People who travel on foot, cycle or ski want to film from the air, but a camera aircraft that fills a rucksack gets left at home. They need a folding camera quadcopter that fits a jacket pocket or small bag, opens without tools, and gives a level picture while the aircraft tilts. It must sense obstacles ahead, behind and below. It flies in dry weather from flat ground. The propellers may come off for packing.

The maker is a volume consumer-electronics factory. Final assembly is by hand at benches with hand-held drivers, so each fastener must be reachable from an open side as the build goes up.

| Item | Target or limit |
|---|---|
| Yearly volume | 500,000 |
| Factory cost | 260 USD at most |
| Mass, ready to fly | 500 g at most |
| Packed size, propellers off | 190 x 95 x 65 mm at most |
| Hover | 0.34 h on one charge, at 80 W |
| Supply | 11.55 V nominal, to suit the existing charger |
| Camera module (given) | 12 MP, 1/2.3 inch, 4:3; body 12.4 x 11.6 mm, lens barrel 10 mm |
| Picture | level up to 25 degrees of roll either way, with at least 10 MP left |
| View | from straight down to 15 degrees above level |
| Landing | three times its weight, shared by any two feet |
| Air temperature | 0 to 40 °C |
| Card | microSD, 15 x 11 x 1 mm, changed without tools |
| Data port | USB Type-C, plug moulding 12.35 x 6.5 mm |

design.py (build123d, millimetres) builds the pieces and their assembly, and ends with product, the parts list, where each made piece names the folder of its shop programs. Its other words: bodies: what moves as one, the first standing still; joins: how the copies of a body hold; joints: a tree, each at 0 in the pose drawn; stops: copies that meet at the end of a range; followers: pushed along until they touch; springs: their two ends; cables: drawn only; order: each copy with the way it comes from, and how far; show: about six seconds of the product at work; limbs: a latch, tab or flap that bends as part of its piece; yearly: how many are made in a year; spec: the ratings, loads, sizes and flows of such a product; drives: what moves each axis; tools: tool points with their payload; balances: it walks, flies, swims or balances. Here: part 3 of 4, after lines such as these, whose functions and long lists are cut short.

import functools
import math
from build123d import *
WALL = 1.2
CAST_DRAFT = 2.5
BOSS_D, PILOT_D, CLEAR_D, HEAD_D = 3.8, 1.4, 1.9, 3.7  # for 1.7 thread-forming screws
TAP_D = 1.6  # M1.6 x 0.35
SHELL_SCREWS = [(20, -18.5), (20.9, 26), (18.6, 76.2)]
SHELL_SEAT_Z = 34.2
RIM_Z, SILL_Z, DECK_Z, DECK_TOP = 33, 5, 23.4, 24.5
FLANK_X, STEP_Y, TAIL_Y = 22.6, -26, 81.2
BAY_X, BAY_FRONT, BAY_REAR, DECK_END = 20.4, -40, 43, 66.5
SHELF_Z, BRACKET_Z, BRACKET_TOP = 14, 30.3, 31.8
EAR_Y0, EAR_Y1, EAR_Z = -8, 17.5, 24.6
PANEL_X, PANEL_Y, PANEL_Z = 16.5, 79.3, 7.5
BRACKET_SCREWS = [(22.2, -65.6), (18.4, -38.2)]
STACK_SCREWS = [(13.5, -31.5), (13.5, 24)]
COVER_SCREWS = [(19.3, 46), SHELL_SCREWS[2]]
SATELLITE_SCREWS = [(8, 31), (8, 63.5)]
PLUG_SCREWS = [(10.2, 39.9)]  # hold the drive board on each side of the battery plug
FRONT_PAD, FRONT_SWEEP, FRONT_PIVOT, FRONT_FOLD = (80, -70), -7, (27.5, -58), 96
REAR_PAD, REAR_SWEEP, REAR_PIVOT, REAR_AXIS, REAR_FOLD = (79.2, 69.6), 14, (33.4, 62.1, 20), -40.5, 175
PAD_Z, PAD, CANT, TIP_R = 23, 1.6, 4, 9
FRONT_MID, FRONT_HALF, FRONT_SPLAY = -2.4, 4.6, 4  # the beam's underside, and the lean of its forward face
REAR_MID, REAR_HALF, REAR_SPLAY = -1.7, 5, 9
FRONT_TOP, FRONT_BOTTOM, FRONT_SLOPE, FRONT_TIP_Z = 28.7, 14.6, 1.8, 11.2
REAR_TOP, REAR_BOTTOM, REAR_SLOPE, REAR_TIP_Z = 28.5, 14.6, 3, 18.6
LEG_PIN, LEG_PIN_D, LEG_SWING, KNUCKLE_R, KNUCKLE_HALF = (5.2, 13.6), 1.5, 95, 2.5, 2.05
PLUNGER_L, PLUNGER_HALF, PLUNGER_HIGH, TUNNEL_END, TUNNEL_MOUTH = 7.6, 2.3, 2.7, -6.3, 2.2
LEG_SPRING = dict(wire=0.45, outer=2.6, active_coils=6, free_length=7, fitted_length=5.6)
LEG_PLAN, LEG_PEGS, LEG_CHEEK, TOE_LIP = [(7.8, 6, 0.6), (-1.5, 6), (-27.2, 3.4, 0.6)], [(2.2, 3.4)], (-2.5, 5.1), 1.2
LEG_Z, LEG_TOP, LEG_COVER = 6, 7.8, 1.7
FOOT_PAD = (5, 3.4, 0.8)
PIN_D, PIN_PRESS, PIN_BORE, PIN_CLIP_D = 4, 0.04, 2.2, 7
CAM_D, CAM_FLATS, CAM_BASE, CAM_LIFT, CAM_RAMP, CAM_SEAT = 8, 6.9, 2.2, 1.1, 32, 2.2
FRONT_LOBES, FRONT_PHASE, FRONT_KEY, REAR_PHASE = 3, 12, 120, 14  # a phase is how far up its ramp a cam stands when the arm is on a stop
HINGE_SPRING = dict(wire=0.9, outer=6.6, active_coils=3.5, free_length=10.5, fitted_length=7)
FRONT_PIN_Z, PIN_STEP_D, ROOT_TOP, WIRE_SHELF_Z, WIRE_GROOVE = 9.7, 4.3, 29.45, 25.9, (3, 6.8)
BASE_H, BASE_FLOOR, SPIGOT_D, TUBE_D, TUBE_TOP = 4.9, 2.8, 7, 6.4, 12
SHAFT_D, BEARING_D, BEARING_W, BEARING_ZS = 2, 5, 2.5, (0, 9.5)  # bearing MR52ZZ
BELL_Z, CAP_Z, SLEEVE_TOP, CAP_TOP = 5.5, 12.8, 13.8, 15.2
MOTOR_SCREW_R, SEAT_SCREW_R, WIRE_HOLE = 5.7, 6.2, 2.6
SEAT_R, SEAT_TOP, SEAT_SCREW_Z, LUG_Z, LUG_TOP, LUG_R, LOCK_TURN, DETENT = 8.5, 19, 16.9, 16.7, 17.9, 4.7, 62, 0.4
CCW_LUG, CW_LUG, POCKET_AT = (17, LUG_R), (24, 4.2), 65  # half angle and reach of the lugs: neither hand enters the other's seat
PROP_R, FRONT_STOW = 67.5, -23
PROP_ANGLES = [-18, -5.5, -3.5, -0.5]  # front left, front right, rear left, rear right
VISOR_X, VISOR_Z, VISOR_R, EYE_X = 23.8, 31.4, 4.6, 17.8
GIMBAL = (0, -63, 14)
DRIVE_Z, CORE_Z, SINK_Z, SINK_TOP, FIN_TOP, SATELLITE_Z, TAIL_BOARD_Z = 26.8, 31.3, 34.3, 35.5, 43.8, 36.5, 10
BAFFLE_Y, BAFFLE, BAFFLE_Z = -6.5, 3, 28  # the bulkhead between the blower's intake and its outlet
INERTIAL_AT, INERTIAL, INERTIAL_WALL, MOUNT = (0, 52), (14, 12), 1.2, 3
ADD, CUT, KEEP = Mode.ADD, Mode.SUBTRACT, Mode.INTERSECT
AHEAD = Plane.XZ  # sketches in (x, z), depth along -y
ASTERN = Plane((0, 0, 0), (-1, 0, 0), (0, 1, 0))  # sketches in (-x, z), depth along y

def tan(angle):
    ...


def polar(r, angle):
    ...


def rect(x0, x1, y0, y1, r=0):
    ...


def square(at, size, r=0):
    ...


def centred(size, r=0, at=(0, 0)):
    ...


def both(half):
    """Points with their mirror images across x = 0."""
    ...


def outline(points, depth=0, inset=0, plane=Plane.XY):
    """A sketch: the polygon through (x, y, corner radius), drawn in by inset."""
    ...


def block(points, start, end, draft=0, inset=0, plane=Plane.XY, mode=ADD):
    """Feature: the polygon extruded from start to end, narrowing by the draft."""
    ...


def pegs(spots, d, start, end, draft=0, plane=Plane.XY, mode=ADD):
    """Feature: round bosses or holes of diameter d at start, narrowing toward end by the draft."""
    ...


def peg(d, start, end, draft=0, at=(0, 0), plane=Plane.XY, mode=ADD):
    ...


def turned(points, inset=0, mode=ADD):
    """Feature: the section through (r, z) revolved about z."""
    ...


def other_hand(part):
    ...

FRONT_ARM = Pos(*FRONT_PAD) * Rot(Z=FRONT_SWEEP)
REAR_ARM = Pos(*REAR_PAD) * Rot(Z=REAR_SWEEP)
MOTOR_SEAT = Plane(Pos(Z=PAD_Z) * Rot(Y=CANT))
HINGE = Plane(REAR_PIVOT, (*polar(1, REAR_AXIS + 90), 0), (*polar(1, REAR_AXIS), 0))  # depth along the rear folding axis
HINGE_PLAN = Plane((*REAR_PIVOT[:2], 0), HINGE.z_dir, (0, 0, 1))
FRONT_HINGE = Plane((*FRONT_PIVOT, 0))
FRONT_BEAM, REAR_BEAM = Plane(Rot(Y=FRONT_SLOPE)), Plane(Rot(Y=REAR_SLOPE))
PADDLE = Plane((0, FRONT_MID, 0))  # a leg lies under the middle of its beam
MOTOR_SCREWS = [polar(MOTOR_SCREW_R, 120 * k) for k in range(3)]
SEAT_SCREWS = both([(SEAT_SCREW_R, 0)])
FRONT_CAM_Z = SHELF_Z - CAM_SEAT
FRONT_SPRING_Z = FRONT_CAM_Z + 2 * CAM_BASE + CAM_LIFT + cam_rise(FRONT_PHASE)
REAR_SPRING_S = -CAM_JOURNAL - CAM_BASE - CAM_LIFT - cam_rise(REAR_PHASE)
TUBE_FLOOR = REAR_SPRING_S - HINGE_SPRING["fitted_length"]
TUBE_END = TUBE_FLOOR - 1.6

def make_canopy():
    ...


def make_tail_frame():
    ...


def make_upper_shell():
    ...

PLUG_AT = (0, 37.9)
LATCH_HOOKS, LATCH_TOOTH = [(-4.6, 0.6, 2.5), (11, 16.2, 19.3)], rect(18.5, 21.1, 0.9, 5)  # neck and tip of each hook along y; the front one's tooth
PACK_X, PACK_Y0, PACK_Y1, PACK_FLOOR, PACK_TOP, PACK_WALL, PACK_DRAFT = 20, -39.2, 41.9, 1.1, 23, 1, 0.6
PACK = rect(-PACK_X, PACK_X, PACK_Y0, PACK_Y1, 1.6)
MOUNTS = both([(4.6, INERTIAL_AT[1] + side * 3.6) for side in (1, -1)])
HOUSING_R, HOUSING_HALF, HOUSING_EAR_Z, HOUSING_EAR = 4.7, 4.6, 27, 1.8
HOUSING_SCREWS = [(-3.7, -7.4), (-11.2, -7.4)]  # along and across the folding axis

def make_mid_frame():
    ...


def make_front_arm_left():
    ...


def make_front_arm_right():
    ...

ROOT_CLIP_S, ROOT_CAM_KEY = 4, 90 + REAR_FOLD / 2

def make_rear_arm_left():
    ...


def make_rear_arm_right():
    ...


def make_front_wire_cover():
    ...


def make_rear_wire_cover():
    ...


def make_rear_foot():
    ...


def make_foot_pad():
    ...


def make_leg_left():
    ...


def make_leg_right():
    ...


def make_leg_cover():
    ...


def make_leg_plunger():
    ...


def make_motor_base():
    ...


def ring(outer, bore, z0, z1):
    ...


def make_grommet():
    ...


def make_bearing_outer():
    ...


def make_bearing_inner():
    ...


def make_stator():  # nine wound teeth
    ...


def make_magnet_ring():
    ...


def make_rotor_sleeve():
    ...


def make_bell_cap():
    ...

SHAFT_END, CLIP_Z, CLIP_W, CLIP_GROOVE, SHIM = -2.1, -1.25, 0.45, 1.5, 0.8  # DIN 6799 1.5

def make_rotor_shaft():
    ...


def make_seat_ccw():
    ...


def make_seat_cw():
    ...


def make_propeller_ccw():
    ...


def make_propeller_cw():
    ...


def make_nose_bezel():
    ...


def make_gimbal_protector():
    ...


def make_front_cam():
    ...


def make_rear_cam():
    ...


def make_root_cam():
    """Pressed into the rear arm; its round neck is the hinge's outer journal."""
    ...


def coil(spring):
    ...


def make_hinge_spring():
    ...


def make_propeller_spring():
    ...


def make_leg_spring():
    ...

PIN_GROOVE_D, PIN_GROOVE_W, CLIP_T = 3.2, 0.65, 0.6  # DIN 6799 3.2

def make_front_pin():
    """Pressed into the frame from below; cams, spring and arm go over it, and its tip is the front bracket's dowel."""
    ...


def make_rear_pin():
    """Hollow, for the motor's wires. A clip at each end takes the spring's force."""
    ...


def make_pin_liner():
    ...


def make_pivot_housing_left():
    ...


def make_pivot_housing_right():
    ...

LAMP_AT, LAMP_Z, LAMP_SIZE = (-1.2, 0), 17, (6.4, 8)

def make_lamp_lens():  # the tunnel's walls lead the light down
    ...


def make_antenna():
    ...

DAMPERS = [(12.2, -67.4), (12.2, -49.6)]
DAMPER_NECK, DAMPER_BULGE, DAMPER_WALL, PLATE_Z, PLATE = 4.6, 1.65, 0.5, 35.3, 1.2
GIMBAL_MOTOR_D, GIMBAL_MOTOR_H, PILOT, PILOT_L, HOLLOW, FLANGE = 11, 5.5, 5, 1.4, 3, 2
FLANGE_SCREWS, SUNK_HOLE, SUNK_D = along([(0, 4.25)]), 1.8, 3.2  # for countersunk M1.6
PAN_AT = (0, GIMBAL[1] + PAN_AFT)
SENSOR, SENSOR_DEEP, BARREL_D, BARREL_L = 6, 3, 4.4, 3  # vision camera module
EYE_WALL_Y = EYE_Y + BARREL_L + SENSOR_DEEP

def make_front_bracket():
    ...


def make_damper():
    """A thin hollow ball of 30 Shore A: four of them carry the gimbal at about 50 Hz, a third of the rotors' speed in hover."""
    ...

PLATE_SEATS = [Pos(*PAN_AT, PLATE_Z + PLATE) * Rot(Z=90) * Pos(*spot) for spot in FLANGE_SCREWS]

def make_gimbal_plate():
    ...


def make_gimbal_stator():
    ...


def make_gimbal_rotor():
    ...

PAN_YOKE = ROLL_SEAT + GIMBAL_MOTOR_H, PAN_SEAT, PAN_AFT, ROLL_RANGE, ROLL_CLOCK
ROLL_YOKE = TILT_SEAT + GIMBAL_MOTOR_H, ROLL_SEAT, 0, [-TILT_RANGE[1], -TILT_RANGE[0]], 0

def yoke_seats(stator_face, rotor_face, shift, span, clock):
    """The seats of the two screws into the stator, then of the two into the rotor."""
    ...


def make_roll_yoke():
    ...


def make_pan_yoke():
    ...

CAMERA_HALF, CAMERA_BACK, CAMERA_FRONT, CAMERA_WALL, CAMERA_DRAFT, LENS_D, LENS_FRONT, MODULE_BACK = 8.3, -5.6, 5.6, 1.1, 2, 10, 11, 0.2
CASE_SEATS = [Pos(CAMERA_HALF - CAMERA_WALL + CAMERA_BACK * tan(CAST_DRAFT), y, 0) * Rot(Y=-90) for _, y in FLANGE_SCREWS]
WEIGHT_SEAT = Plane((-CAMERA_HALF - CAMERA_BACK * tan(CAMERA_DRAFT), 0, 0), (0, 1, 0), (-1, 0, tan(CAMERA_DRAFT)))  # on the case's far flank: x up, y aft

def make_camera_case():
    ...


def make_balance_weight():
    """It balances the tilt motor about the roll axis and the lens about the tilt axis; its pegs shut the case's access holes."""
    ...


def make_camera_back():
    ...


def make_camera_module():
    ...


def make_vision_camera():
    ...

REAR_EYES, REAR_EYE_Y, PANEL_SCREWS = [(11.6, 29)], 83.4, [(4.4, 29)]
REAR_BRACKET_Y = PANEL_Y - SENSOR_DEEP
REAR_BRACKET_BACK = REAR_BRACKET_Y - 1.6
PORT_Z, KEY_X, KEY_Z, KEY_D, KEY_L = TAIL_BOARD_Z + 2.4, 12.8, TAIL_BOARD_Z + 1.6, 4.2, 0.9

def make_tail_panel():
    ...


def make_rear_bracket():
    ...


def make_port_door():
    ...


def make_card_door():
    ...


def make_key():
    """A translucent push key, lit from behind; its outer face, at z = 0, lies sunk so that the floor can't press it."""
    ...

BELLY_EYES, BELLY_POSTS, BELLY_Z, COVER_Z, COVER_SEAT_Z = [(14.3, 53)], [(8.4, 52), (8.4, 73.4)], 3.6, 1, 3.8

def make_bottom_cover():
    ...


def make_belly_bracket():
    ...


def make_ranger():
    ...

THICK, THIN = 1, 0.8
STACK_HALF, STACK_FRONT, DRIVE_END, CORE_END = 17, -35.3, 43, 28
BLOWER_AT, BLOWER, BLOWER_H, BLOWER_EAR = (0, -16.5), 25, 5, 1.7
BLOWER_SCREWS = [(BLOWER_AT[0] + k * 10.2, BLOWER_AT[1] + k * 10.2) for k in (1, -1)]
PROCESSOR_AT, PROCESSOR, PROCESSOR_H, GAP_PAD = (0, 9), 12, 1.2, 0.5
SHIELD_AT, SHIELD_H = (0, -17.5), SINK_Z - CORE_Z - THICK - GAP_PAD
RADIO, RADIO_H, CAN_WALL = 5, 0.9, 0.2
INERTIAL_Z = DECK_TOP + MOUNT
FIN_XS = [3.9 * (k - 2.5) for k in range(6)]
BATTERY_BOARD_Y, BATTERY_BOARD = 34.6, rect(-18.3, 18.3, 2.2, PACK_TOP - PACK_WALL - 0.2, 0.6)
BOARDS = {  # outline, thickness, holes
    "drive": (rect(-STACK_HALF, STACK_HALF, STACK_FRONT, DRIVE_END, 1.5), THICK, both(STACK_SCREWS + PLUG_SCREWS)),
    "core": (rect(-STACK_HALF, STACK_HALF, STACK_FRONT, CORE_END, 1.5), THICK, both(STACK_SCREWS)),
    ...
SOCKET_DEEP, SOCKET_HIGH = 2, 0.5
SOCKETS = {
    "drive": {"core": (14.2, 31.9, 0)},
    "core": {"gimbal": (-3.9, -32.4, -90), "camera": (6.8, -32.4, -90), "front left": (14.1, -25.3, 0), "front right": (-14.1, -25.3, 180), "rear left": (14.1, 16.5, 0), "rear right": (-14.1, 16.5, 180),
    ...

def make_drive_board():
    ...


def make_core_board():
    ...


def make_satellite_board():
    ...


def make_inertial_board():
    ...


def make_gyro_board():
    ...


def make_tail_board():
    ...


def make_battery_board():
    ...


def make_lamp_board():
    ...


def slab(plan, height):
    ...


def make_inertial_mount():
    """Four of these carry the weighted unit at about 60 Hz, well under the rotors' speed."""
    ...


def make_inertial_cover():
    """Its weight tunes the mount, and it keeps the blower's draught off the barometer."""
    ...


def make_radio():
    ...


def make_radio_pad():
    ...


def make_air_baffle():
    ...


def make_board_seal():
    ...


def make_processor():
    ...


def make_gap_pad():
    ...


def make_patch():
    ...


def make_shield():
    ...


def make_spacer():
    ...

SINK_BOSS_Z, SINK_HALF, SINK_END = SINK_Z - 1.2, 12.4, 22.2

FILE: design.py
# The plate leaves every socket of the core board open from above
SINK_PLAN = both([(9, -29.2, 1), (11, -31.2), (11, -34.3, 1.5), (16.3, -34.3, 2), (16.3, -28.8, 1.5), (SINK_HALF, -28.8, 0.8), (SINK_HALF, 20.6, 0.8), (16.3, 20.6, 1.5), (16.3, CORE_END - 1, 2),
                  (10.6, CORE_END + 0.6), (10.6, 33.6, 2), (5.4, 33.6, 2), (5.4, CORE_END + 0.6), (8.4, CORE_END - 1), (8.4, SINK_END, 1)])


@functools.cache
def make_heat_sink():
    with BuildPart() as sink:
        block(SINK_PLAN, SINK_Z, SINK_TOP, CAST_DRAFT)
        block(rect(0.2 - SINK_HALF, BLOWER_SCREWS[0][0] - 1.6, BAFFLE_Y - 0.7, BAFFLE_Y + 0.7), SINK_Z, CORE_Z + THICK + 0.3, 4)
        for x in FIN_XS:
            fin = rect(x - 0.85, x + 0.85, -2.5, SINK_END - 1, 0.6)
            loft([outline(fin, SINK_TOP, -0.4), outline(fin, SINK_TOP + 0.5), outline(fin, FIN_TOP, (FIN_TOP - SINK_TOP) * tan(CAST_DRAFT))], ruled=True)
        pegs(both(STACK_SCREWS), 4.4, SINK_Z, CORE_Z + THICK, 4)
        pegs(BLOWER_SCREWS + both(SATELLITE_SCREWS[:1]), 4, SINK_Z, SINK_BOSS_Z, 4)
        pegs(both(SATELLITE_SCREWS[:1]), 4, SINK_TOP, SATELLITE_Z, 4)
        block(square(PROCESSOR_AT, PROCESSOR, 1), SINK_Z, CORE_Z + THICK + PROCESSOR_H + GAP_PAD, 10)
        pegs(both(STACK_SCREWS), CLEAR_D, CORE_Z, SINK_TOP, mode=CUT)
        pegs(BLOWER_SCREWS + both(SATELLITE_SCREWS[:1]), TAP_D, SINK_BOSS_Z, SATELLITE_Z, mode=CUT)
    return sink.part


@functools.cache
def make_blower():
    with BuildPart() as blower:
        block(square(BLOWER_AT, BLOWER, 2), 0, BLOWER_H)
        peg(21, 0.6, BLOWER_H - 0.6, at=BLOWER_AT, mode=CUT)
        peg(16, 0.6, BLOWER_H, at=BLOWER_AT, mode=CUT)
        block(rect(-10.5, 7.2, BLOWER_AT[1], 0), 0.6, BLOWER_H - 0.6, mode=CUT)
        peg(9, 0.6, BLOWER_H - 0.3, at=BLOWER_AT)
        for k in range(13):
            block(rect(4.3, 9.8, -0.2, 0.2), 1, BLOWER_H - 1, plane=Plane(Pos(*BLOWER_AT) * Rot(Z=k * 360 / 13)))
        for x, y in BLOWER_SCREWS:
            block(square((x + math.copysign(1, x), y + math.copysign(1, x)), 5.8, 1.9), BLOWER_EAR, BLOWER_H, mode=CUT)
        pegs(BLOWER_SCREWS, 1.8, 0, BLOWER_H, mode=CUT)
    return blower.part


# ---------------------------------------------------------------- battery

PACK_RIM = SILL_Z - 0.3
CELL, CELL_H = rect(-18.4, 18.4, -37.6, 33.4, 1), 6.4
CELL_FOAM_YS, BAY_PAD_YS = (-34, 30), (-12, 30)
SOCKET, SOCKET_Z = rect(-7, 7, BATTERY_BOARD_Y + THIN, 40.4), PACK_TOP - 6.4
CELL_TABS = [(side * 14.5, PACK_FLOOR + (k + 0.5) * CELL_H) for k in range(3) for side in ((1, -1), (-1, 1))[k % 2]]  # minus and plus of each cell
BLADE_XS = [2.2 * k - 5.5 for k in range(6)]
PACK_KEY = (0, 36.4)

EAR = Plane((PACK_X + PACK_FLOOR * tan(PACK_DRAFT), 0, 0), (0, 1, 0), (1, 0, tan(PACK_DRAFT)))  # on the pack's flank: x along y, y up
EAR_DEEP, EAR_WALL, LATCH_DEEP, LATCH_TRAVEL, SLIDER = 3.2, 1.15, 2.05, 2.1, (-1, 7.4, 12.3, 21.9)
EAR_FLOOR = SILL_Z + 0.1 + EAR_WALL
EAR_ROOM, HOOK_WAY_DEEP, LATCH_PLAY = rect(EAR_Y0 + EAR_WALL, EAR_Y1 - EAR_WALL, EAR_FLOOR, EAR_Z - EAR_WALL), 1.5, 0.15
HOOK_WAYS = [rect(neck - LATCH_TRAVEL - 0.1, end, EAR_Z - EAR_WALL - 0.1, EAR_Z + 1) for (neck, _, _), end in zip(LATCH_HOOKS, (LATCH_TOOTH[2][1] + 0.3, EAR_Y1 + 1))]
LATCH_SPRING = dict(wire=0.25, outer=1.9, active_coils=12, free_length=12, fitted_length=9)
LATCH_SEAT = EAR_Y0 + EAR_WALL + LATCH_SPRING["fitted_length"]


@functools.cache
def make_battery_case():
    with BuildPart() as case:
        block(PACK, PACK_FLOOR, PACK_TOP, PACK_DRAFT)
        block(PACK, PACK_FLOOR, PACK_TOP - PACK_WALL, PACK_DRAFT, PACK_WALL, mode=CUT)
        for side in (1, -1):
            block(rect(side * 17, side * 19.3, BATTERY_BOARD_Y + THIN, BATTERY_BOARD_Y + THIN + 1.2), PACK_TOP - 0.5, PACK_FLOOR + 6, 0.6)
        block(SOCKET, PACK_TOP - 2, PACK_TOP, inset=-0.1, mode=CUT)
    return case.part


@functools.cache
def make_battery_base():
    with BuildPart() as base:
        block(rect(-FLANK_X, FLANK_X, BAY_FRONT - 1.3, BAY_REAR + 0.1, 1.5), PACK_RIM, 0, 1.5)
        block([(FLANK_X + 1, 3.4), (FLANK_X + 1, -1), (FLANK_X - 2.6, -1)], -50, 50, plane=AHEAD, mode=CUT)
        block([(-FLANK_X - 1, 3.4), (-FLANK_X - 1, -1), (2.6 - FLANK_X, -1)], -50, 50, plane=AHEAD, mode=CUT)
        block(PACK, PACK_FLOOR, SILL_Z, -0.6, -0.05, mode=CUT)
        for side in (1, -1):  # the board stands on two steps while the cells' tabs are soldered
            block(rect(side * 16.6, side * 18.4, BATTERY_BOARD_Y - 1, BATTERY_BOARD_Y + THIN + 0.4), PACK_FLOOR, BATTERY_BOARD[0][1], 1)
            block(rect(side * 16.65, side * 18.35, BATTERY_BOARD_Y - 0.95, BATTERY_BOARD_Y), BATTERY_BOARD[0][1], PACK_RIM - 0.3, 0.6)
        peg(KEY_D, 0, PACK_FLOOR, at=PACK_KEY, mode=CUT)
    return base.part


@functools.cache
def make_cell():
    return slab(CELL, CELL_H)


@functools.cache
def make_cell_foam():
    """Holds the stack at its ends, squeezed to 1.7; between the two strips the cells may swell by as much, 9%."""
    return slab(centred((30, 5), 1), 2.4)


@functools.cache
def make_bay_pad():
    """Presses the battery down on its hooks."""
    return slab(centred((24, 5), 1), 0.6)


@functools.cache
def make_battery_socket():
    with BuildPart() as socket:
        block(SOCKET, SOCKET_Z, PACK_TOP)
        for x in BLADE_XS:
            block(rect(x - 0.3, x + 0.3, PLUG_AT[1] - 1.7, PLUG_AT[1] + 1.7), SOCKET_Z + 1.5, PACK_TOP, mode=CUT)
            block(centred((0.6, 3.4), at=(x, PLUG_AT[1])), PACK_TOP - 0.7, PACK_TOP, -30, mode=CUT)
    return socket.part


@functools.cache
def make_battery_plug():
    with BuildPart() as plug:
        block(rect(-7.4, 7.4, PLUG_AT[1] - 2.4, PLUG_AT[1] + 2.4), PACK_TOP + 0.3, DRIVE_Z)
        for x in BLADE_XS:
            block(rect(x - 0.3, x + 0.3, PLUG_AT[1] - 1.5, PLUG_AT[1] + 1.5), SOCKET_Z + 2.6, PACK_TOP + 1)
            block(centred((0.6, 3), at=(x, PLUG_AT[1])), SOCKET_Z + 2.6, SOCKET_Z + 2, 15)
    return plug.part


@functools.cache
def make_latch_cover_left():
    y0, y1, z0, z1 = SLIDER
    with BuildPart() as cover:
        block(rect(EAR_Y0, EAR_Y1, SILL_Z + 0.1, EAR_Z, 0.8), 0, EAR_DEEP, 1)
        block(EAR_ROOM, 0, LATCH_DEEP, mode=CUT)
        block(rect(y0 - LATCH_TRAVEL, y1 + 0.2, z0 - 0.2, z1 + 0.2, 0.8), 0, EAR_DEEP, mode=CUT)
        for hook_way in HOOK_WAYS:
            block(hook_way, 0, HOOK_WAY_DEEP, mode=CUT)
    return cover.part


@functools.cache
def make_latch_cover_right():
    return other_hand(make_latch_cover_left())


@functools.cache
def make_latch_left():
    y0, y1, z0, z1 = SLIDER
    with BuildPart() as latch:
        front, end, low, high, seat = LATCH_HOOKS[0][0], EAR_Y1 - EAR_WALL, EAR_FLOOR + LATCH_PLAY, EAR_Z - EAR_WALL - 0.05, DECK_TOP + 0.02
        block([(LATCH_SEAT, low), (end, low), (end, high), (front, high), (front, low + 2.1), (LATCH_SEAT, low + 2.1)], LATCH_PLAY, LATCH_DEEP - LATCH_PLAY)
        for start, neck, tip in LATCH_HOOKS:  # one over the battery's centre of mass and one behind it
            block([(start, high - 1), (neck, high - 1), (neck, seat, 0.25), (tip, seat), (tip, seat + 0.5), (tip - 2.2, seat + 3.2), (start, seat + 3.2)], LATCH_PLAY, HOOK_WAY_DEEP - LATCH_PLAY)
        block(rect(y0, y1, z0, z1, 0.8), 1, EAR_DEEP + 0.4, 2)
        block(rect(y1 - 2.2, y1 - 0.2, z0 + 0.3, z1 - 0.3, 0.6), EAR_DEEP, EAR_DEEP + 1, 8)
        block(rect(y0 + 1.2, y1 - 1.2, z0 + 1.2, z1 - 1.2, 0.5), 0, 2.2, 2, mode=CUT)
    return latch.part


@functools.cache
def make_latch_right():
    return other_hand(make_latch_left())


@functools.cache
def make_latch_spring():
    return coil(LATCH_SPRING)


# ---------------------------------------------------------------- standard parts

def pan_screw(d, length, point):
    with BuildPart() as screw:
        turned([(0, -length), (d / 2 - point / 2, -length), (d / 2, point - length), (d / 2, 0), (1.6, 0), (1.6, 0.6), (1, 1.3), (0, 1.3)])
        for size in ((1.7, 0.4), (0.4, 1.7)):
            block(centred(size), 0.6, 1.3, mode=CUT)
    return screw.part


@functools.cache
def make_machine_screw():
    return pan_screw(TAP_D, 4, 0.25)


@functools.cache
def make_shell_screw():
    return pan_screw(1.7, 5, 1.3)


@functools.cache
def make_stack_screw():
    return pan_screw(1.7, 12, 1.3)


@functools.cache
def make_plug_screw():
    return pan_screw(1.7, 4, 1.3)


GIMBAL_SCREW_L, GIMBAL_SCREW_HEAD = 3, 3  # ISO 7046 M1.6 x 3


@functools.cache
def make_gimbal_screw():
    r, head = TAP_D / 2, GIMBAL_SCREW_HEAD / 2
    with BuildPart() as screw:
        turned([(0, -GIMBAL_SCREW_L), (r - 0.15, -GIMBAL_SCREW_L), (r, 0.15 - GIMBAL_SCREW_L), (r, r - head), (head, 0), (0, 0)])
        for size in ((1.6, 0.4), (0.4, 1.6)):
            block(centred(size), -0.5, 0, mode=CUT)
    return screw.part


def e_clip(groove, outer, thickness):
    with BuildPart() as clip:
        peg(outer, 0, thickness)
        peg(groove, 0, thickness, mode=CUT)
        block([(0, -0.42 * groove), (0.3 * groove, -0.42 * groove), (outer, -0.55 * outer), (outer, 0.55 * outer), (0.3 * groove, 0.42 * groove), (0, 0.42 * groove)], 0, thickness, mode=CUT)
    return clip.part


@functools.cache
def make_shaft_clip():
    return e_clip(CLIP_GROOVE, 4, 0.4)


@functools.cache
def make_pivot_clip():
    return e_clip(PIN_GROOVE_D, PIN_CLIP_D, CLIP_T)


@functools.cache
def make_shaft_shim():
    return ring(3, SHAFT_D + 0.05, 0, SHIM)


@functools.cache
def make_leg_pin():
    with BuildPart() as pin:
        turned([(0, 0), (0.6, 0), (LEG_PIN_D / 2, 0.15), (LEG_PIN_D / 2, 13.85), (0.6, 14), (0, 14)])
    return pin.part


# ---------------------------------------------------------------- places

def right(place):
    """The place of a right-hand copy, from the left one's."""
    plane, flip = Plane(place), lambda v: Vector(-v.X, v.Y, v.Z)
    return Plane(flip(plane.origin), flip(plane.x_dir), flip(plane.z_dir)).location


def pair(*places):
    return [copy for place in places for copy in (place, right(place))]


def at(spots, z, turn=Location()):
    return [Pos(x, y, z) * turn for x, y in spots]


def facing(origin, way, x=(0, 0, 1)):
    return Plane(origin, x, way).location


HOME, OVER = Location(), Rot(X=180)
CORNERS = ["front left", "front right", "rear left", "rear right"]
SPINS = [-1, 1, 1, -1]
ARMS = pair(FRONT_ARM, REAR_ARM)
MOTORS = [arm * MOTOR_SEAT.location for arm in ARMS]
ROTORS = [motor * Rot(Z=angle - arm.orientation.Z) for motor, arm, angle in zip(MOTORS, ARMS, PROP_ANGLES)]
BELLS = [rotor * Rot(Z=-POCKET_AT * spin) for rotor, spin in zip(ROTORS, SPINS)]
BEARINGS = [motor * Pos(Z=z) for motor in MOTORS for z in BEARING_ZS]
FRONT_AXES, REAR_AXES, EARS = pair(FRONT_HINGE.location), pair(HINGE.location), pair(EAR.location)
FRONT_CAMS = pair(FRONT_HINGE.location * Pos(Z=FRONT_CAM_Z) * Rot(Z=FRONT_KEY), FRONT_HINGE.location * Pos(Z=FRONT_SPRING_Z) * Rot(Z=180 + FRONT_KEY + FRONT_PHASE) * OVER)
ROOT_CAMS, REAR_CAMS = pair(HINGE.location * Pos(Z=CAM_SEAT) * Rot(Z=ROOT_CAM_KEY) * OVER), pair(HINGE.location * Pos(Z=REAR_SPRING_S) * Rot(Z=90))
PIVOT_CLIPS = pair(HINGE.location * Pos(Z=TUBE_END - CLIP_T), HINGE.location * Pos(Z=ROOT_CLIP_S) * Rot(Z=90), FRONT_HINGE.location * Pos(Z=ROOT_TOP) * Rot(Z=-90))
HINGE_SPRINGS = pair(FRONT_HINGE.location * Pos(Z=FRONT_SPRING_Z), HINGE.location * Pos(Z=TUBE_FLOOR))
LATCH_SPRINGS = pair(EAR.location * Pos(EAR_Y0 + EAR_WALL, EAR_FLOOR + 1.1, LATCH_DEEP / 2) * Rot(Y=90))
PADDLES = pair(FRONT_ARM * PADDLE.location)
WIRE_COVERS = pair(FRONT_ARM * FRONT_BEAM.location * Pos(0, FRONT_MID, FRONT_BOTTOM), REAR_ARM * REAR_BEAM.location * Pos(0, REAR_MID, REAR_BOTTOM))
LEG_PINS = [arm * Pos(LEG_PIN[0], 7, LEG_PIN[1]) * Rot(X=90) for arm in ARMS[:2]]
LEG_SPRINGS = [arm * Pos(TUNNEL_END, 0, LEG_PIN[1]) * Rot(Y=90) for arm in ARMS[:2]]
FOOT_PADS = [*(arm * Pos(LEG_PLAN[-1][0] - FOOT_PAD[2] - 0.05, 0, (LEG_TOP + LEG_Z - LEG_COVER) / 2) * Plane.YZ.location for arm in PADDLES), *(arm * Pos(X=-0.7) for arm in ARMS[2:])]
CENTRE = Pos(*GIMBAL)
PAN_YOKE_AT, ROLL_YOKE_AT, CAMERA_AT = facing(GIMBAL, (0, 1, 0)), facing(GIMBAL, (1, 0, 0), (0, 1, 0)), CENTRE * AHEAD.location
GIMBAL_MOTORS = [Pos(*PAN_AT, PLATE_Z) * Rot(Z=90) * OVER, *(place * Pos(Z=yoke[0]) * Rot(Z=yoke[-1]) * OVER for place, yoke in ((PAN_YOKE_AT, PAN_YOKE), (ROLL_YOKE_AT, ROLL_YOKE)))]
GIMBAL_SCREWS = [place * seat * Pos(Z=(GIMBAL_SCREW_HEAD - SUNK_D) / 2)
                 for place, seats in ((HOME, PLATE_SEATS), (PAN_YOKE_AT, yoke_seats(*PAN_YOKE)), (ROLL_YOKE_AT, yoke_seats(*ROLL_YOKE)), (CAMERA_AT, CASE_SEATS)) for seat in seats]
GYRO = CAMERA_AT * Pos(Z=MODULE_BACK) * OVER
EYES = pair(facing((EYE_X, EYE_WALL_Y, VISOR_Z), (0, -1, 0)), facing((REAR_EYES[0][0], REAR_BRACKET_Y, REAR_EYES[0][1]), (0, 1, 0)),
            Pos(*BELLY_EYES[0], BELLY_Z + PLATE + SENSOR_DEEP) * OVER)
MACHINE_SCREWS = [*(motor * Pos(x, y, -PAD) * OVER for motor in MOTORS for x, y in MOTOR_SCREWS), *(bell * Pos(x, y, SEAT_SCREW_Z) for bell in BELLS for x, y in SEAT_SCREWS),
                  *at(BLOWER_SCREWS, SINK_TOP + BLOWER_EAR), *at(both(SATELLITE_SCREWS[:1]), SATELLITE_Z + THIN), *at(both(BELLY_POSTS[1:]), TAIL_BOARD_Z + THIN),
                  *at(both(BELLY_POSTS[:1]), BELLY_Z - WALL, OVER)]
SHELL_SCREW_PLACES = [*at(both(BRACKET_SCREWS), BRACKET_TOP), *pair(*(HINGE_PLAN.location * place for place in at(HOUSING_SCREWS, HOUSING_EAR_Z + HOUSING_EAR))),
                      *at(both(SATELLITE_SCREWS[1:]), SATELLITE_Z + THIN), *at(both(COVER_SCREWS), COVER_SEAT_Z, OVER), *at(both(SHELL_SCREWS), SHELL_SEAT_Z),
                      *(facing((x, REAR_BRACKET_BACK, z), (0, -1, 0)) for x, z in both(PANEL_SCREWS))]
CORE_TOP, DRIVE_TOP = CORE_Z + THICK, DRIVE_Z + THICK
BOARD_PLACES = {"drive": Pos(Z=DRIVE_Z), "core": Pos(Z=CORE_Z), "satellite": Pos(Z=SATELLITE_Z), "inertial": Pos(*INERTIAL_AT, INERTIAL_Z), "tail": Pos(Z=TAIL_BOARD_Z)}
LAMP = Pos(*LAMP_AT, LAMP_Z + THIN) * OVER

if __name__ == "__main__":
    assembly = Compound(children=[
        HOME * make_mid_frame(),  # Mid frame-1
        HOME * make_upper_shell(),  # Upper shell-1
        HOME * make_tail_frame(),  # Tail frame-1
        HOME * make_canopy(),  # Canopy-1
        HOME * make_nose_bezel(),  # Nose bezel-1
        HOME * make_gimbal_protector(),  # Gimbal protector-1
        HOME * make_tail_panel(),  # Tail panel-1
        HOME * make_bottom_cover(),  # Bottom cover-1
        HOME * make_port_door(),  # Port door-1
        HOME * make_card_door(),  # Card door-1
        facing((KEY_X, PANEL_Y + KEY_L, KEY_Z), (0, 1, 0)) * make_key(),  # Key-1
        Pos(*PACK_KEY, PACK_FLOOR - KEY_L) * OVER * make_key(),  # Key-2
        ARMS[0] * make_front_arm_left(),  # Front left arm-1
        ARMS[1] * make_front_arm_right(),  # Front right arm-1
        ARMS[2] * make_rear_arm_left(),  # Rear left arm-1
        ARMS[3] * make_rear_arm_right(),  # Rear right arm-1
        *[place * make_front_wire_cover() for place in WIRE_COVERS[:2]],  # Front wire cover
        *[place * make_rear_wire_cover() for place in WIRE_COVERS[2:]],  # Rear wire cover
        *[arm * make_rear_foot() for arm in ARMS[2:]],  # Rear foot
        ARMS[0] * make_leg_left(),  # Left leg-1
        ARMS[1] * make_leg_right(),  # Right leg-1
        *[place * make_leg_cover() for place in PADDLES],  # Leg cover
        *[place * make_antenna() for place in PADDLES],  # Antenna
        *[place * make_leg_pin() for place in LEG_PINS],  # Leg pin
        *[arm * make_leg_plunger() for arm in ARMS[:2]],  # Leg plunger
        *[place * make_leg_spring() for place in LEG_SPRINGS],  # Leg spring
        *[place * make_foot_pad() for place in FOOT_PADS],  # Foot pad
        *[arm * make_lamp_lens() for arm in ARMS[:2]],  # Lamp lens
        *[arm * LAMP * make_lamp_board() for arm in ARMS[:2]],  # Lamp board
        *[place * make_front_cam() for place in FRONT_CAMS],  # Front cam
        *[place * make_rear_cam() for place in REAR_CAMS],  # Rear cam
        *[place * make_root_cam() for place in ROOT_CAMS],  # Root cam
        *[place * make_hinge_spring() for place in HINGE_SPRINGS],  # Hinge spring
        *[axis * Pos(Z=FRONT_PIN_Z) * OVER * make_front_pin() for axis in FRONT_AXES],  # Front pivot pin
        *[axis * make_rear_pin() for axis in REAR_AXES],  # Rear pivot pin
        *[axis * make_pin_liner() for axis in REAR_AXES],  # Pin liner
        *[place * make_pivot_clip() for place in PIVOT_CLIPS],  # Pivot clip
        REAR_AXES[0] * make_pivot_housing_left(),  # Left pivot housing-1
        REAR_AXES[1] * make_pivot_housing_right(),  # Right pivot housing-1
        *[motor * make_motor_base() for motor in MOTORS],  # Motor base
        *[motor * make_stator() for motor in MOTORS],  # Stator
        *[place * make_bearing_outer() for place in BEARINGS],  # Bearing outer ring
        *[place * make_bearing_inner() for place in BEARINGS],  # Bearing inner ring
        *[motor * Pos(X=-MOTOR_SCREW_R) * make_grommet() for motor in MOTORS],  # Grommet
        *[rotor * make_rotor_shaft() for rotor in ROTORS],  # Rotor shaft
        *[bell * make_bell_cap() for bell in BELLS],  # Bell cap
        *[rotor * make_rotor_sleeve() for rotor in ROTORS],  # Rotor sleeve
        *[rotor * make_magnet_ring() for rotor in ROTORS],  # Magnet ring
        *[rotor * Pos(Z=BEARING_ZS[0] - SHIM) * make_shaft_shim() for rotor in ROTORS],  # Shaft shim
        *[rotor * Pos(Z=CLIP_Z + 0.05) * make_shaft_clip() for rotor in ROTORS],  # Shaft clip
        *[bell * make_seat_cw() for bell in BELLS[::3]],  # CW propeller seat
        *[bell * make_seat_ccw() for bell in BELLS[1:3]],  # CCW propeller seat
        *[rotor * Pos(Z=CAP_TOP) * make_propeller_spring() for rotor in ROTORS],  # Propeller spring
        *[rotor * make_propeller_cw() for rotor in ROTORS[::3]],  # CW propeller
        *[rotor * make_propeller_ccw() for rotor in ROTORS[1:3]],  # CCW propeller
        HOME * make_front_bracket(),  # Front bracket-1
        HOME * make_rear_bracket(),  # Rear bracket-1
        HOME * make_belly_bracket(),  # Belly bracket-1
        *[place * make_vision_camera() for place in EYES],  # Vision camera
        HOME * make_ranger(),  # Infrared ranger-1
        *[place * make_damper() for place in at(both(DAMPERS), BRACKET_Z)],  # Damper
        HOME * make_gimbal_plate(),  # Gimbal plate-1
        *[place * make_gimbal_stator() for place in GIMBAL_MOTORS],  # Gimbal stator
        *[place * make_gimbal_rotor() for place in GIMBAL_MOTORS],  # Gimbal rotor
        PAN_YOKE_AT * make_pan_yoke(),  # Pan yoke-1
        ROLL_YOKE_AT * make_roll_yoke(),  # Roll yoke-1
        CAMERA_AT * make_camera_case(),  # Camera case-1
        CAMERA_AT * make_camera_back(),  # Camera back-1
        CAMERA_AT * make_camera_module(),  # Camera module-1
        GYRO * make_gyro_board(),  # Gyro board-1
        CAMERA_AT * WEIGHT_SEAT.location * make_balance_weight(),  # Balance weight-1
        BOARD_PLACES["drive"] * make_drive_board(),  # Drive board-1
        HOME * make_battery_plug(),  # Battery plug-1
        *[place * make_spacer() for place in at(both(STACK_SCREWS), DRIVE_Z + THICK)],  # Board spacer
        Pos(Z=DRIVE_TOP) * make_board_seal(),  # Board seal-1
        BOARD_PLACES["core"] * make_core_board(),  # Core board-1
        Pos(Z=CORE_TOP) * make_processor(),  # Processor-1
        Pos(Z=CORE_TOP) * make_radio(),  # Radio-1
        Pos(Z=CORE_TOP + RADIO_H) * make_radio_pad(),  # Radio pad-1
        Pos(Z=CORE_TOP) * make_shield(),  # Radio shield-1
        Pos(*PROCESSOR_AT, CORE_TOP + PROCESSOR_H) * make_gap_pad(),  # Thermal pad-1
        Pos(*SHIELD_AT, CORE_TOP + SHIELD_H) * make_gap_pad(),  # Thermal pad-2
        HOME * make_heat_sink(),  # Heat sink-1
        Pos(Z=SINK_TOP) * make_blower(),  # Blower-1
        ASTERN.offset(BAFFLE_Y - BAFFLE / 2).location * make_air_baffle(),  # Air baffle-1
        BOARD_PLACES["satellite"] * make_satellite_board(),  # Satellite board-1
        Pos(Z=SATELLITE_Z + THIN) * make_patch(),  # Patch antenna-1
        *[place * make_inertial_mount() for place in at(MOUNTS, DECK_TOP)],  # Inertial mount
        BOARD_PLACES["inertial"] * make_inertial_board(),  # Inertial board-1
        BOARD_PLACES["inertial"] * make_inertial_cover(),  # Inertial cover-1
        BOARD_PLACES["tail"] * make_tail_board(),  # Tail board-1
        HOME * make_battery_case(),  # Battery case-1
        HOME * make_battery_base(),  # Battery base-1
        *[Pos(Z=PACK_FLOOR + k * CELL_H) * make_cell() for k in range(3)],  # Cell
        *[Pos(0, y, PACK_FLOOR + 3 * CELL_H) * make_cell_foam() for y in CELL_FOAM_YS],  # Cell foam
        *[Pos(0, y, DECK_Z) * OVER * make_bay_pad() for y in BAY_PAD_YS],  # Bay pad
        ASTERN.offset(BATTERY_BOARD_Y).location * make_battery_board(),  # Battery board-1
        HOME * make_battery_socket(),  # Battery socket-1
        EARS[0] * make_latch_cover_left(),  # Left latch cover-1
        EARS[1] * make_latch_cover_right(),  # Right latch cover-1
        EARS[0] * make_latch_left(),  # Left latch-1
        EARS[1] * make_latch_right(),  # Right latch-1
        *[place * make_latch_spring() for place in LATCH_SPRINGS],  # Latch spring
        *[place * make_machine_screw() for place in MACHINE_SCREWS],  # Machine screw
        *[place * make_shell_screw() for place in SHELL_SCREW_PLACES],  # Shell screw
        *[place * make_stack_screw() for place in at(both(STACK_SCREWS), SINK_TOP)],  # Stack screw
        *[place * make_plug_screw() for place in at(both(PLUG_SCREWS), DRIVE_TOP)],  # Plug screw
        *[place * make_gimbal_screw() for place in GIMBAL_SCREWS],  # Gimbal screw
    ])


# ---------------------------------------------------------------- product

def point(place, x=0, y=0, z=0):
    return [round(v, 3) for v in (place * Pos(x, y, z)).position]


def way(place, x=0, y=0, z=1):
    return [round(v, 5) for v in (place * Pos(x, y, z)).position - place.position]


def copies(name, *numbers):
    return [f"{name}-{n}" for n in numbers]


def made(folder, material, finish, **words):
    return {"folder": folder, "material": material, "finish": finish, **words}


def bought(name, finish, grams, material=None, **words):
    return {"bought": name, "finish": finish, "grams": grams, **({"material": material} if material else {}), **words}


def tapped(spots, z0, z1):
    return [{"male": False, "d": TAP_D, "pitch": 0.35, "from": [x, y, z0], "to": [x, y, z1]} for x, y in spots]


def put(names, source=(0, 0, 1), travel=40, **words):
    return {"put": [names] if isinstance(names, str) else names, "from": list(source), "travel": travel, **words}


def group(name, first, *steps):
    return {"group": name, "steps": [{"put": [first]}, *steps]}


def stowed(k):
    """The turn that lays a propeller along the folded body."""
    return (FRONT_STOW, -FRONT_STOW, REAR_SWEEP, -REAR_SWEEP)[k] - PROP_ANGLES[k]


def cable(d, finish, *corners):
    """A cable along (body, point) corners, each rounded to a bend of four diameters where the legs allow. A corner without a body lies in a free loop."""
    spots = [Vector(p) for _, p in corners]
    legs = [b - a for a, b in zip(spots, spots[1:])]
    wish = [0, *(4 * d * tan(a.get_angle(b) / 2) for a, b in zip(legs, legs[1:])), 0]
    share = [min(1, (leg.length - 0.1) / max(a + b, 1e-6)) for leg, a, b in zip(legs, wish, wish[1:])]
    stations = [(corners[0][0], spots[0], legs[0])]
    for k in range(1, len(legs)):
        reach = wish[k] * min(share[k - 1], share[k])
        stations += [(corners[k][0], spots[k] + leg.normalized() * reach * way, leg) for way, leg in ((-1, legs[k - 1]), (1, legs[k]))[:1 + (reach > 0.05)]]
    stations.append((corners[-1][0], spots[-1], legs[-1]))
    return {"d": d, "finish": finish, "through": [[body, [round(v, 3) for v in spot], [round(v, 4) for v in leg.normalized()]] for body, spot, leg in stations if body]}


def on(body, *spots, place=HOME, side=1):
    return [(body, (side * x, y, z)) for x, y, z in (point(place, *spot) for spot in spots)]


def socket(name, to, lead=2):
    """The corners by which a flat cable leaves a board's socket."""
    x, y, mouth = SOCKETS[name][to]
    return on("frame", *((x + dx, y + dy, BOARDS[name][1] + SOCKET_HIGH) for dx, dy in (polar(r, mouth) for r in (0, SOCKET_DEEP + lead))), place=BOARD_PLACES[name])


BLACK, GREY, WHITE, METAL = "#1c1d20 plastic", "#716e6a paint", "#ecebe3 plastic", "aluminium"
UP, DOWN, FORE, AFT = (0, 0, 1), (0, 0, -1), (0, -1, 0), (0, 1, 0)
SIDES = ["left", "right"]
ARM_NAMES = [f"{corner.capitalize()} arm-1" for corner in CORNERS]
HANDS = ["CW propeller", "CCW propeller", "CCW propeller", "CW propeller"]
PROPELLERS = [f"{hand}-{k // 2 + 1}" for k, hand in enumerate(HANDS)]
SEATS = [f"{hand} seat-{k // 2 + 1}" for k, hand in enumerate(HANDS)]
LEGS, HOUSINGS, LATCHES, LATCH_COVERS = ([f"{side.capitalize()} {name}-1" for side in SIDES] for name in ("leg", "pivot housing", "latch", "latch cover"))
GIMBAL_AXES = ["pan", "roll", "tilt"]
GIMBAL_LINKS = ["Gimbal plate-1", "Pan yoke-1", "Roll yoke-1", "Camera case-1"]
BEARING, GIMBAL_MOTOR = "ball bearing MR52ZZ, 2 x 5 x 2.5", "gimbal motor 1103, hollow shaft, two ball bearings, two analogue Hall sensors and stop tab, 5 V 0.6 A"

OUTRUNNER = "frameless brushless outrunner motor 1406, 9 slots 12 poles, 1700 rpm/V, 12 V 6 A"  # 6 A is its peak; it hovers on 1.8 A, in its propeller's wash

pieces = {
    "Mid frame": made("mid_frame", "PA6-GF30", BLACK),
    "Upper shell": made("upper_shell", "PC-ABS", BLACK),
    "Tail frame": made("tail_frame", "PC-ABS", GREY),
    "Canopy": made("canopy", "PC-ABS", WHITE),
    "Nose bezel": made("nose_bezel", "PC", BLACK),
    "Gimbal protector": made("gimbal_protector", "PC", "#77787a clear plastic"),
    "Tail panel": made("tail_panel", "PC-ABS", BLACK),
    "Bottom cover": made("bottom_cover", "PC-ABS", BLACK),
    "Port door": made("port_door", "TPU", BLACK),
    "Card door": made("card_door", "TPU", BLACK),
    "Key": made("key", "silicone", "clear"),
    "Front left arm": made("front_arm_left", "PA6-GF30", BLACK),
    "Front right arm": made("front_arm_right", "PA6-GF30", BLACK),
    "Rear left arm": made("rear_arm_left", "PA6-GF30", BLACK),
    "Rear right arm": made("rear_arm_right", "PA6-GF30", BLACK),
    "Front wire cover": made("front_wire_cover", "PC-ABS", BLACK),
    "Rear wire cover": made("rear_wire_cover", "PC-ABS", BLACK),
    "Rear foot": made("rear_foot", "PA6-GF30", BLACK),
    "Left leg": made("leg_left", "PC-ABS", BLACK),
    "Right leg": made("leg_right", "PC-ABS", BLACK),
    "Leg cover": made("leg_cover", "PC-ABS", WHITE),
    "Foot pad": made("foot_pad", "rubber NBR", "black rubber"),
    "Lamp lens": made("lamp_lens", "PC", "clear"),
    "Front cam": made("front_cam", "stainless steel 420", "stainless steel"),
    "Rear cam": made("rear_cam", "stainless steel 420", "stainless steel"),
    "Root cam": made("root_cam", "stainless steel 420", "stainless steel"),
    "Leg plunger": made("leg_plunger", "acetal (POM)", BLACK),
    "Leg spring": made("leg_spring", "spring steel", "blackened steel"),
    "Hinge spring": made("hinge_spring", "spring steel", "blackened steel"),
    "Front pivot pin": made("front_pin", "stainless steel 304", "stainless steel"),
    "Rear pivot pin": made("rear_pin", "stainless steel 303", "stainless steel"),
    "Left pivot housing": made("pivot_housing_left", "stainless steel 316", "blackened steel"),
    "Right pivot housing": made("pivot_housing_right", "stainless steel 316", "blackened steel"),
    "Motor base": made("motor_base", "aluminium 6061-T6", METAL, threads=tapped(MOTOR_SCREWS, 0, BASE_FLOOR)),
    "Rotor shaft": made("rotor_shaft", "stainless steel 420", "stainless steel"),
    "Bell cap": made("bell_cap", "aluminium 6061-T6", METAL, threads=tapped(SEAT_SCREWS, CAP_Z, CAP_TOP)),
    "Rotor sleeve": made("rotor_sleeve", "free-cutting steel 11SMnPb30", "nickel"),
    "CW propeller seat": made("seat_cw", "PA6-GF30", BLACK),
    "CCW propeller seat": made("seat_ccw", "PA6-GF30", BLACK),
    "Propeller spring": made("propeller_spring", "stainless steel 304", "stainless steel"),
    "CW propeller": made("propeller_cw", "PA6-GF30", BLACK),
    "CCW propeller": made("propeller_ccw", "PA6-GF30", BLACK),
    "Front bracket": made("front_bracket", "aluminium A380", METAL),
    "Rear bracket": made("rear_bracket", "aluminium A380", METAL),
    "Belly bracket": made("belly_bracket", "aluminium A380", METAL, threads=tapped(both(BELLY_POSTS), BELLY_Z, TAIL_BOARD_Z)),
    "Damper": made("damper", "silicone", "grey rubber"),
    "Gimbal plate": made("gimbal_plate", "aluminium A380", METAL),
    "Pan yoke": made("pan_yoke", "aluminium A380", "black paint"),
    "Roll yoke": made("roll_yoke", "aluminium A380", "black paint"),
    "Camera case": made("camera_case", "aluminium A380", "black paint"),
    "Camera back": made("camera_back", "zinc", "black paint"),
    "Balance weight": made("balance_weight", "zinc", "black paint"),
    "Heat sink": made("heat_sink", "aluminium A380", METAL, threads=tapped(BLOWER_SCREWS, SINK_BOSS_Z, SINK_TOP) + tapped(both(SATELLITE_SCREWS[:1]), SINK_BOSS_Z, SATELLITE_Z)),
    "Inertial mount": made("inertial_mount", "foam", "grey foam"),
    "Inertial cover": made("inertial_cover", "zinc", "zinc"),
    "Air baffle": made("air_baffle", "foam", "black foam"),
    "Board seal": made("board_seal", "foam", "black foam"),
    "Bay pad": made("bay_pad", "foam", "black foam"),
    **{f"{name.capitalize()} board": made(f"{name}_board", "FR4", "#14301e plastic") for name in BOARDS},
    "Battery case": made("battery_case", "PC-ABS V0", BLACK),
    "Battery base": made("battery_base", "PC-ABS V0", BLACK),
    "Cell foam": made("cell_foam", "foam", "black foam"),
    "Left latch cover": made("latch_cover_left", "PC-ABS V0", BLACK),
    "Right latch cover": made("latch_cover_right", "PC-ABS V0", BLACK),
    "Left latch": made("latch_left", "acetal (POM)", BLACK),
    "Right latch": made("latch_right", "acetal (POM)", BLACK),
    "Latch spring": made("latch_spring", "stainless steel 304", "stainless steel"),
    "Stator": bought(OUTRUNNER, "copper", 4.9),
    "Magnet ring": bought(OUTRUNNER, "nickel", 2.4),
    "Bearing outer ring": bought(BEARING, "steel", 0.14, "bearing steel 100Cr6"),
    "Bearing inner ring": bought(BEARING, "steel", 0.06, "bearing steel 100Cr6"),
    "Grommet": bought("wire grommet 1.9 x 2.6", "black rubber", 0.01, "silicone"),
    "Shaft shim": bought("shim ring 2 x 3 x 0.8", "brass", 0.03),  # picked to take up the end play
    "Shaft clip": {"bought": "DIN6799 1.5"},
    "Pivot clip": {"bought": "DIN6799 3.2"},
    "Leg pin": bought("grooved pin ISO 8745 1.5 x 14", "stainless steel", 0.19, "stainless steel 303"),
    "Pin liner": bought("PTFE sleeve 2.2 x 1.9, cut to length", "#f2f2ee plastic", 0.05),
    "Antenna": bought("printed dipole antenna 2.4 and 5.8 GHz with coax lead", "black plastic", 0.3),
    "Gimbal stator": bought(GIMBAL_MOTOR, "blackened steel", 1.9, threads=tapped(FLANGE_SCREWS, 0, FLANGE)),
    "Gimbal rotor": bought(GIMBAL_MOTOR, "blackened steel", 1.2, threads=tapped(FLANGE_SCREWS, GIMBAL_MOTOR_H - FLANGE - 0.4, GIMBAL_MOTOR_H)),
    "Camera module": bought("camera module, 1/2.3 inch 12 MP sensor, 85 degree f/2.8 lens, 3.3 V 0.3 A", "black glass", 4.5),
    "Vision camera": bought("VGA global-shutter camera module, 3.3 V 40 mA", "black glass", 0.35),
    "Infrared ranger": bought("infrared time-of-flight ranging module, 3.3 V 30 mA", "black glass", 0.6),
    "Processor": bought("video and flight processor with stacked memory, BGA 12 x 12, 3 W", "black plastic", 0.6),
    "Radio": bought("2.4 and 5.8 GHz radio, QFN 5 x 5, 2 W", "black plastic", 0.07),
    "Radio pad": bought("thermal gap pad 5 x 5 x 0.6", "#6fa8dc plastic", 0.04, "silicone"),
    "Radio shield": bought("board shield can 15 x 13", "nickel", 0.5, "nickel silver"),
    "Thermal pad": bought("thermal gap pad 11 x 11 x 0.75", "#6fa8dc plastic", 0.25, "silicone"),
    "Blower": bought("blower fan 25 x 25 x 5, 5 V 0.6 W", "black plastic", 3.8),
    "Patch antenna": bought("ceramic GNSS patch antenna 18 x 18 x 4", "#d8b48c plastic", 5.5),
    "Board spacer": bought("spacer sleeve 3.5 x 1.9 x 3.5", METAL, 0.07, "aluminium 6061-T6"),
    "Battery plug": bought("blade battery connector, 6-way plug, 2 x 15 A a pole", "black plastic", 1.2),
    "Battery socket": bought("blade battery connector, 6-way socket, 2 x 15 A a pole", "black plastic", 1.1),
    "Cell": bought("lithium polymer pouch cell 643771, 3.85 V 2375 mAh, 12 C", METAL, 39.5),
    "Machine screw": {"bought": "ISO7045 M1.6x4"},  # with a locking patch on the thread
    "Shell screw": {"bought": "TAPPING 1.7x5"},
    "Stack screw": {"bought": "TAPPING 1.7x12"},
    "Plug screw": {"bought": "TAPPING 1.7x4"},
    "Gimbal screw": bought("countersunk screw ISO 7046 M1.6 x 3", "blackened steel", 0.05, "mild steel",
                           threads=[{"male": True, "d": TAP_D, "pitch": 0.35, "from": [0, 0, (TAP_D - GIMBAL_SCREW_HEAD) / 2], "to": [0, 0, -GIMBAL_SCREW_L]}]),
}

bodies = {"frame": ["Mid frame-1"]}
joins, joints, stops, followers, springs, drives, cables, arm_groups = [], [], [], [], [], [], [], []

# Rotors, and the arms that carry them
for k, corner in enumerate(CORNERS):
    n, axis = k + 1, way(MOTORS[k])
    below = [-v for v in axis]
    base, stator, shaft, cap, sleeve, magnets, shim, clip, grommet, spring = (f"{name}-{n}" for name in (
        "Motor base", "Stator", "Rotor shaft", "Bell cap", "Rotor sleeve", "Magnet ring", "Shaft shim", "Shaft clip", "Grommet", "Propeller spring"))
    outer, inner = copies("Bearing outer ring", 2 * n - 1, 2 * n), copies("Bearing inner ring", 2 * n - 1, 2 * n)
    base_screws, seat_screws = copies("Machine screw", 3 * n - 2, 3 * n - 1, 3 * n), copies("Machine screw", 11 + 2 * n, 12 + 2 * n)
    bodies[f"{corner} arm"] = [ARM_NAMES[k], base, stator, grommet, *outer, *base_screws]
    bodies[f"{corner} rotor"] = [shaft, cap, sleeve, magnets, shim, clip, *inner, SEATS[k], *seat_screws, spring, PROPELLERS[k]]
    joins += [[stator, base, "glue"], [outer[0], base, "press"], [outer[1], base, "press"], [grommet, base, "press"], [magnets, sleeve, "glue"], [clip, shaft, "snap"], [spring, cap, "press"],
              [shaft, cap, "press"], [cap, sleeve, "press"],  # both with retaining compound as well
              [PROPELLERS[k], SEATS[k], "snap"]]  # a sprung bayonet
    joints.append({"name": f"{corner} rotor", "type": "hinge", "on": f"{corner} arm", "moves": f"{corner} rotor", "at": point(MOTORS[k]), "axis": axis})
    drives.append({"joint": f"{corner} rotor", "by": [stator, magnets], "rated": 0.018, "peak": 0.034, "speed": 90000, "brake": False})
    arm_groups.append([
        group(f"{corner} motor", base, put([outer[0], inner[0]], below, 10), put([outer[1], inner[1]], axis, 10), put(grommet, axis, 15), put(stator, axis, 12),
              group(f"{corner} bell", cap, put(shaft, axis, 30), put(sleeve, below, 22), put(magnets, below, 22)), put(f"@{corner} bell", axis, 25),
              put(shim, below, 6), put(clip, way(ROTORS[k], -1, 0, 0), 15), put(SEATS[k], axis, 15), put(seat_screws, axis, 12)),
        put(f"@{corner} motor", axis, 20), put(base_screws, below, 20)])

for k, side in enumerate(SIDES):
    n, hand = k + 1, 1 - 2 * k
    # Front fold: the upper cam slides in the arm's root and rides over the lower one, which is keyed in the frame; a clip holds the arm down on its pin
    arm, name, fixed, sliding, spring, pin, clip = ARM_NAMES[k], f"front {side}", f"Front cam-{n}", f"Front cam-{n + 2}", f"Hinge spring-{n}", f"Front pivot pin-{n}", f"Pivot clip-{n + 4}"
    leg, cover, lens, lamp, leg_pin, plunger, leg_spring = LEGS[k], *(f"{piece}-{n}" for piece in ("Front wire cover", "Lamp lens", "Lamp board", "Leg pin", "Leg plunger", "Leg spring"))
    outboard = way(ARMS[k], 1, 0, 0)
    bodies[f"{name} arm"] += [cover, lens, lamp, leg_pin, spring, leg_spring]
    bodies[f"{name} cam"] = [sliding]
    bodies[f"{side} leg"] = [leg, f"Leg cover-{n}", f"Antenna-{n}", f"Foot pad-{n}"]
    bodies[f"{side} plunger"] = [plunger]
    joins += [[cover, arm, "glue"], [lens, arm, "glue"], [lamp, lens, "glue"], [leg_pin, arm, "press"], [pin, "Mid frame-1", "press"], [clip, pin, "snap"],
              [f"Leg cover-{n}", leg, "glue"], [f"Antenna-{n}", leg, "glue"], [f"Foot pad-{n}", leg, "glue"]]
    joints += [{"name": f"{name} fold", "type": "hinge", "on": "frame", "moves": f"{name} arm", "at": point(FRONT_AXES[k], z=PAD_Z), "axis": [0, 0, hand],
                "range": [0, FRONT_FOLD], "holds_by": [sliding, fixed], "after": {f"{name} rotor": stowed(k)}},
               {"name": f"{name} cam", "type": "slide", "on": f"{name} arm", "moves": f"{name} cam", "at": point(FRONT_AXES[k], z=FRONT_SPRING_Z), "axis": list(UP), "range": [-0.3, CAM_LIFT]},
               {"name": f"{side} leg", "type": "hinge", "on": f"{name} arm", "moves": f"{side} leg", "at": point(ARMS[k], LEG_PIN[0], 0, LEG_PIN[1]), "axis": way(ARMS[k], 0, -1, 0),
                "range": [0, LEG_SWING], "holds_by": [plunger, leg], "lifted": True},
               {"name": f"{side} plunger", "type": "slide", "on": f"{name} arm", "moves": f"{side} plunger", "at": point(ARMS[k], 0, 0, LEG_PIN[1]), "axis": way(ARMS[k], -1, 0, 0), "range": [-0.2, 0.8]}]
    stops += [{"joint": f"{name} fold", "at": end, "between": [arm, "Mid frame-1"]} for end in (0, FRONT_FOLD)]
    stops += [{"joint": f"{side} leg", "at": end, "between": [leg, arm]} for end in (0, LEG_SWING)]
    followers += [{"joint": f"{name} cam", "between": [sliding, fixed], "toward": -1}, {"joint": f"{side} plunger", "between": [plunger, leg], "toward": -1}]
    springs += [{"copy": spring, "from": [f"{name} cam", point(HINGE_SPRINGS[k])], "to": [f"{name} arm", point(HINGE_SPRINGS[k], z=HINGE_SPRING["fitted_length"])]},
                {"copy": leg_spring, "from": [f"{name} arm", point(LEG_SPRINGS[k])], "to": [f"{side} plunger", point(LEG_SPRINGS[k], z=LEG_SPRING["fitted_length"])]}]
    arm_groups[k] = group(f"{name} arm", arm, *arm_groups[k], group(f"{side} lamp", lens, put(leg_spring, outboard, 15), put(plunger, outboard, 15), put(lamp)), put(f"@{side} lamp", DOWN), put(cover, DOWN),
                          group(f"{side} leg", leg, put(f"Antenna-{n}", DOWN), put(f"Leg cover-{n}", DOWN), put(f"Foot pad-{n}", way(ARMS[k], -1, 0, 0))), put(f"@{side} leg", way(ARMS[k], 0.8, 0, -0.6)),
                          put(leg_pin, way(ARMS[k], 0, 1, 0), 25))

    # Rear fold: one cam turns with the arm, the other slides in the pivot housing
    arm, name, turning, sliding, spring, pin = ARM_NAMES[k + 2], f"rear {side}", f"Root cam-{n}", f"Rear cam-{n}", f"Hinge spring-{n + 2}", f"Rear pivot pin-{n}"
    foot, cover, liner, end_clip, root_clip, inward = f"Rear foot-{n}", f"Rear wire cover-{n}", f"Pin liner-{n}", f"Pivot clip-{n}", f"Pivot clip-{n + 2}", way(REAR_AXES[k], z=-1)
    bodies[f"{name} arm"] += [foot, cover, turning, pin, liner, end_clip, root_clip, f"Foot pad-{n + 2}"]
    bodies[f"{name} cam"] = [sliding]
    joins += [[foot, arm, "glue"], [cover, arm, "glue"], [pin, arm, "press"], [turning, arm, "press"], [liner, pin, "press"], [end_clip, pin, "snap"], [root_clip, pin, "snap"], [f"Foot pad-{n + 2}", foot, "glue"]]
    joints += [{"name": f"{name} fold", "type": "hinge", "on": "frame", "moves": f"{name} arm", "at": point(REAR_AXES[k]), "axis": way(REAR_AXES[k], z=-hand),
                "range": [0, REAR_FOLD], "holds_by": [sliding, turning], "lifted": True, "after": {f"{name} rotor": stowed(k + 2)}},
               {"name": f"{name} cam", "type": "slide", "on": "frame", "moves": f"{name} cam", "at": point(REAR_AXES[k], z=REAR_SPRING_S), "axis": inward, "range": [-0.2, CAM_LIFT]}]
    stops += [{"joint": f"{name} fold", "at": end, "between": [arm, "Mid frame-1"]} for end in (0, REAR_FOLD)]
    followers.append({"joint": f"{name} cam", "between": [sliding, turning], "toward": -1})
    springs.append({"copy": spring, "from": ["frame", point(HINGE_SPRINGS[k + 2])], "to": [f"{name} cam", point(HINGE_SPRINGS[k + 2], z=HINGE_SPRING["fitted_length"])]})
    arm_groups[k + 2] = group(f"{name} arm", arm, put(pin, inward), put(root_clip, DOWN, 20), put(liner, inward), *arm_groups[k + 2], put(cover, DOWN), put(foot, DOWN), put(f"Foot pad-{n + 2}", DOWN),
                              put(turning, inward), put(sliding, inward), put(spring, inward), put(HOUSINGS[k], inward), put(end_clip, way(REAR_AXES[k], -1, 0, 0), 15))

    # Battery latch: slid forward, its two hooks leave the deck
    bodies[f"{side} latch"] = [LATCHES[k]]
    joints.append({"name": f"{side} latch", "type": "slide", "on": "battery", "moves": f"{side} latch", "at": point(EARS[k], LATCH_SEAT, hand * 15, 1), "axis": list(FORE), "range": [0, LATCH_TRAVEL]})
    stops += [{"joint": f"{side} latch", "at": end, "between": [LATCHES[k], LATCH_COVERS[k]]} for end in (0, LATCH_TRAVEL)]
    springs.append({"copy": f"Latch spring-{n}", "from": ["battery", point(LATCH_SPRINGS[k])], "to": [f"{side} latch", point(LATCH_SPRINGS[k], z=LATCH_SPRING["fitted_length"])]})
    joins.append([LATCH_COVERS[k], "Battery case-1", "weld"])  # ultrasonic, located by the welder's nest; its energy directors are left off

# Gimbal: balanced about all three axes; each motor is located by its pilots and clocked by its screws
bodies["pan yoke"] = ["Pan yoke-1", "Gimbal rotor-1", "Gimbal stator-2", *copies("Gimbal screw", 3, 4, 5, 6)]
bodies["roll yoke"] = ["Roll yoke-1", "Gimbal rotor-2", "Gimbal stator-3", *copies("Gimbal screw", 7, 8, 9, 10)]
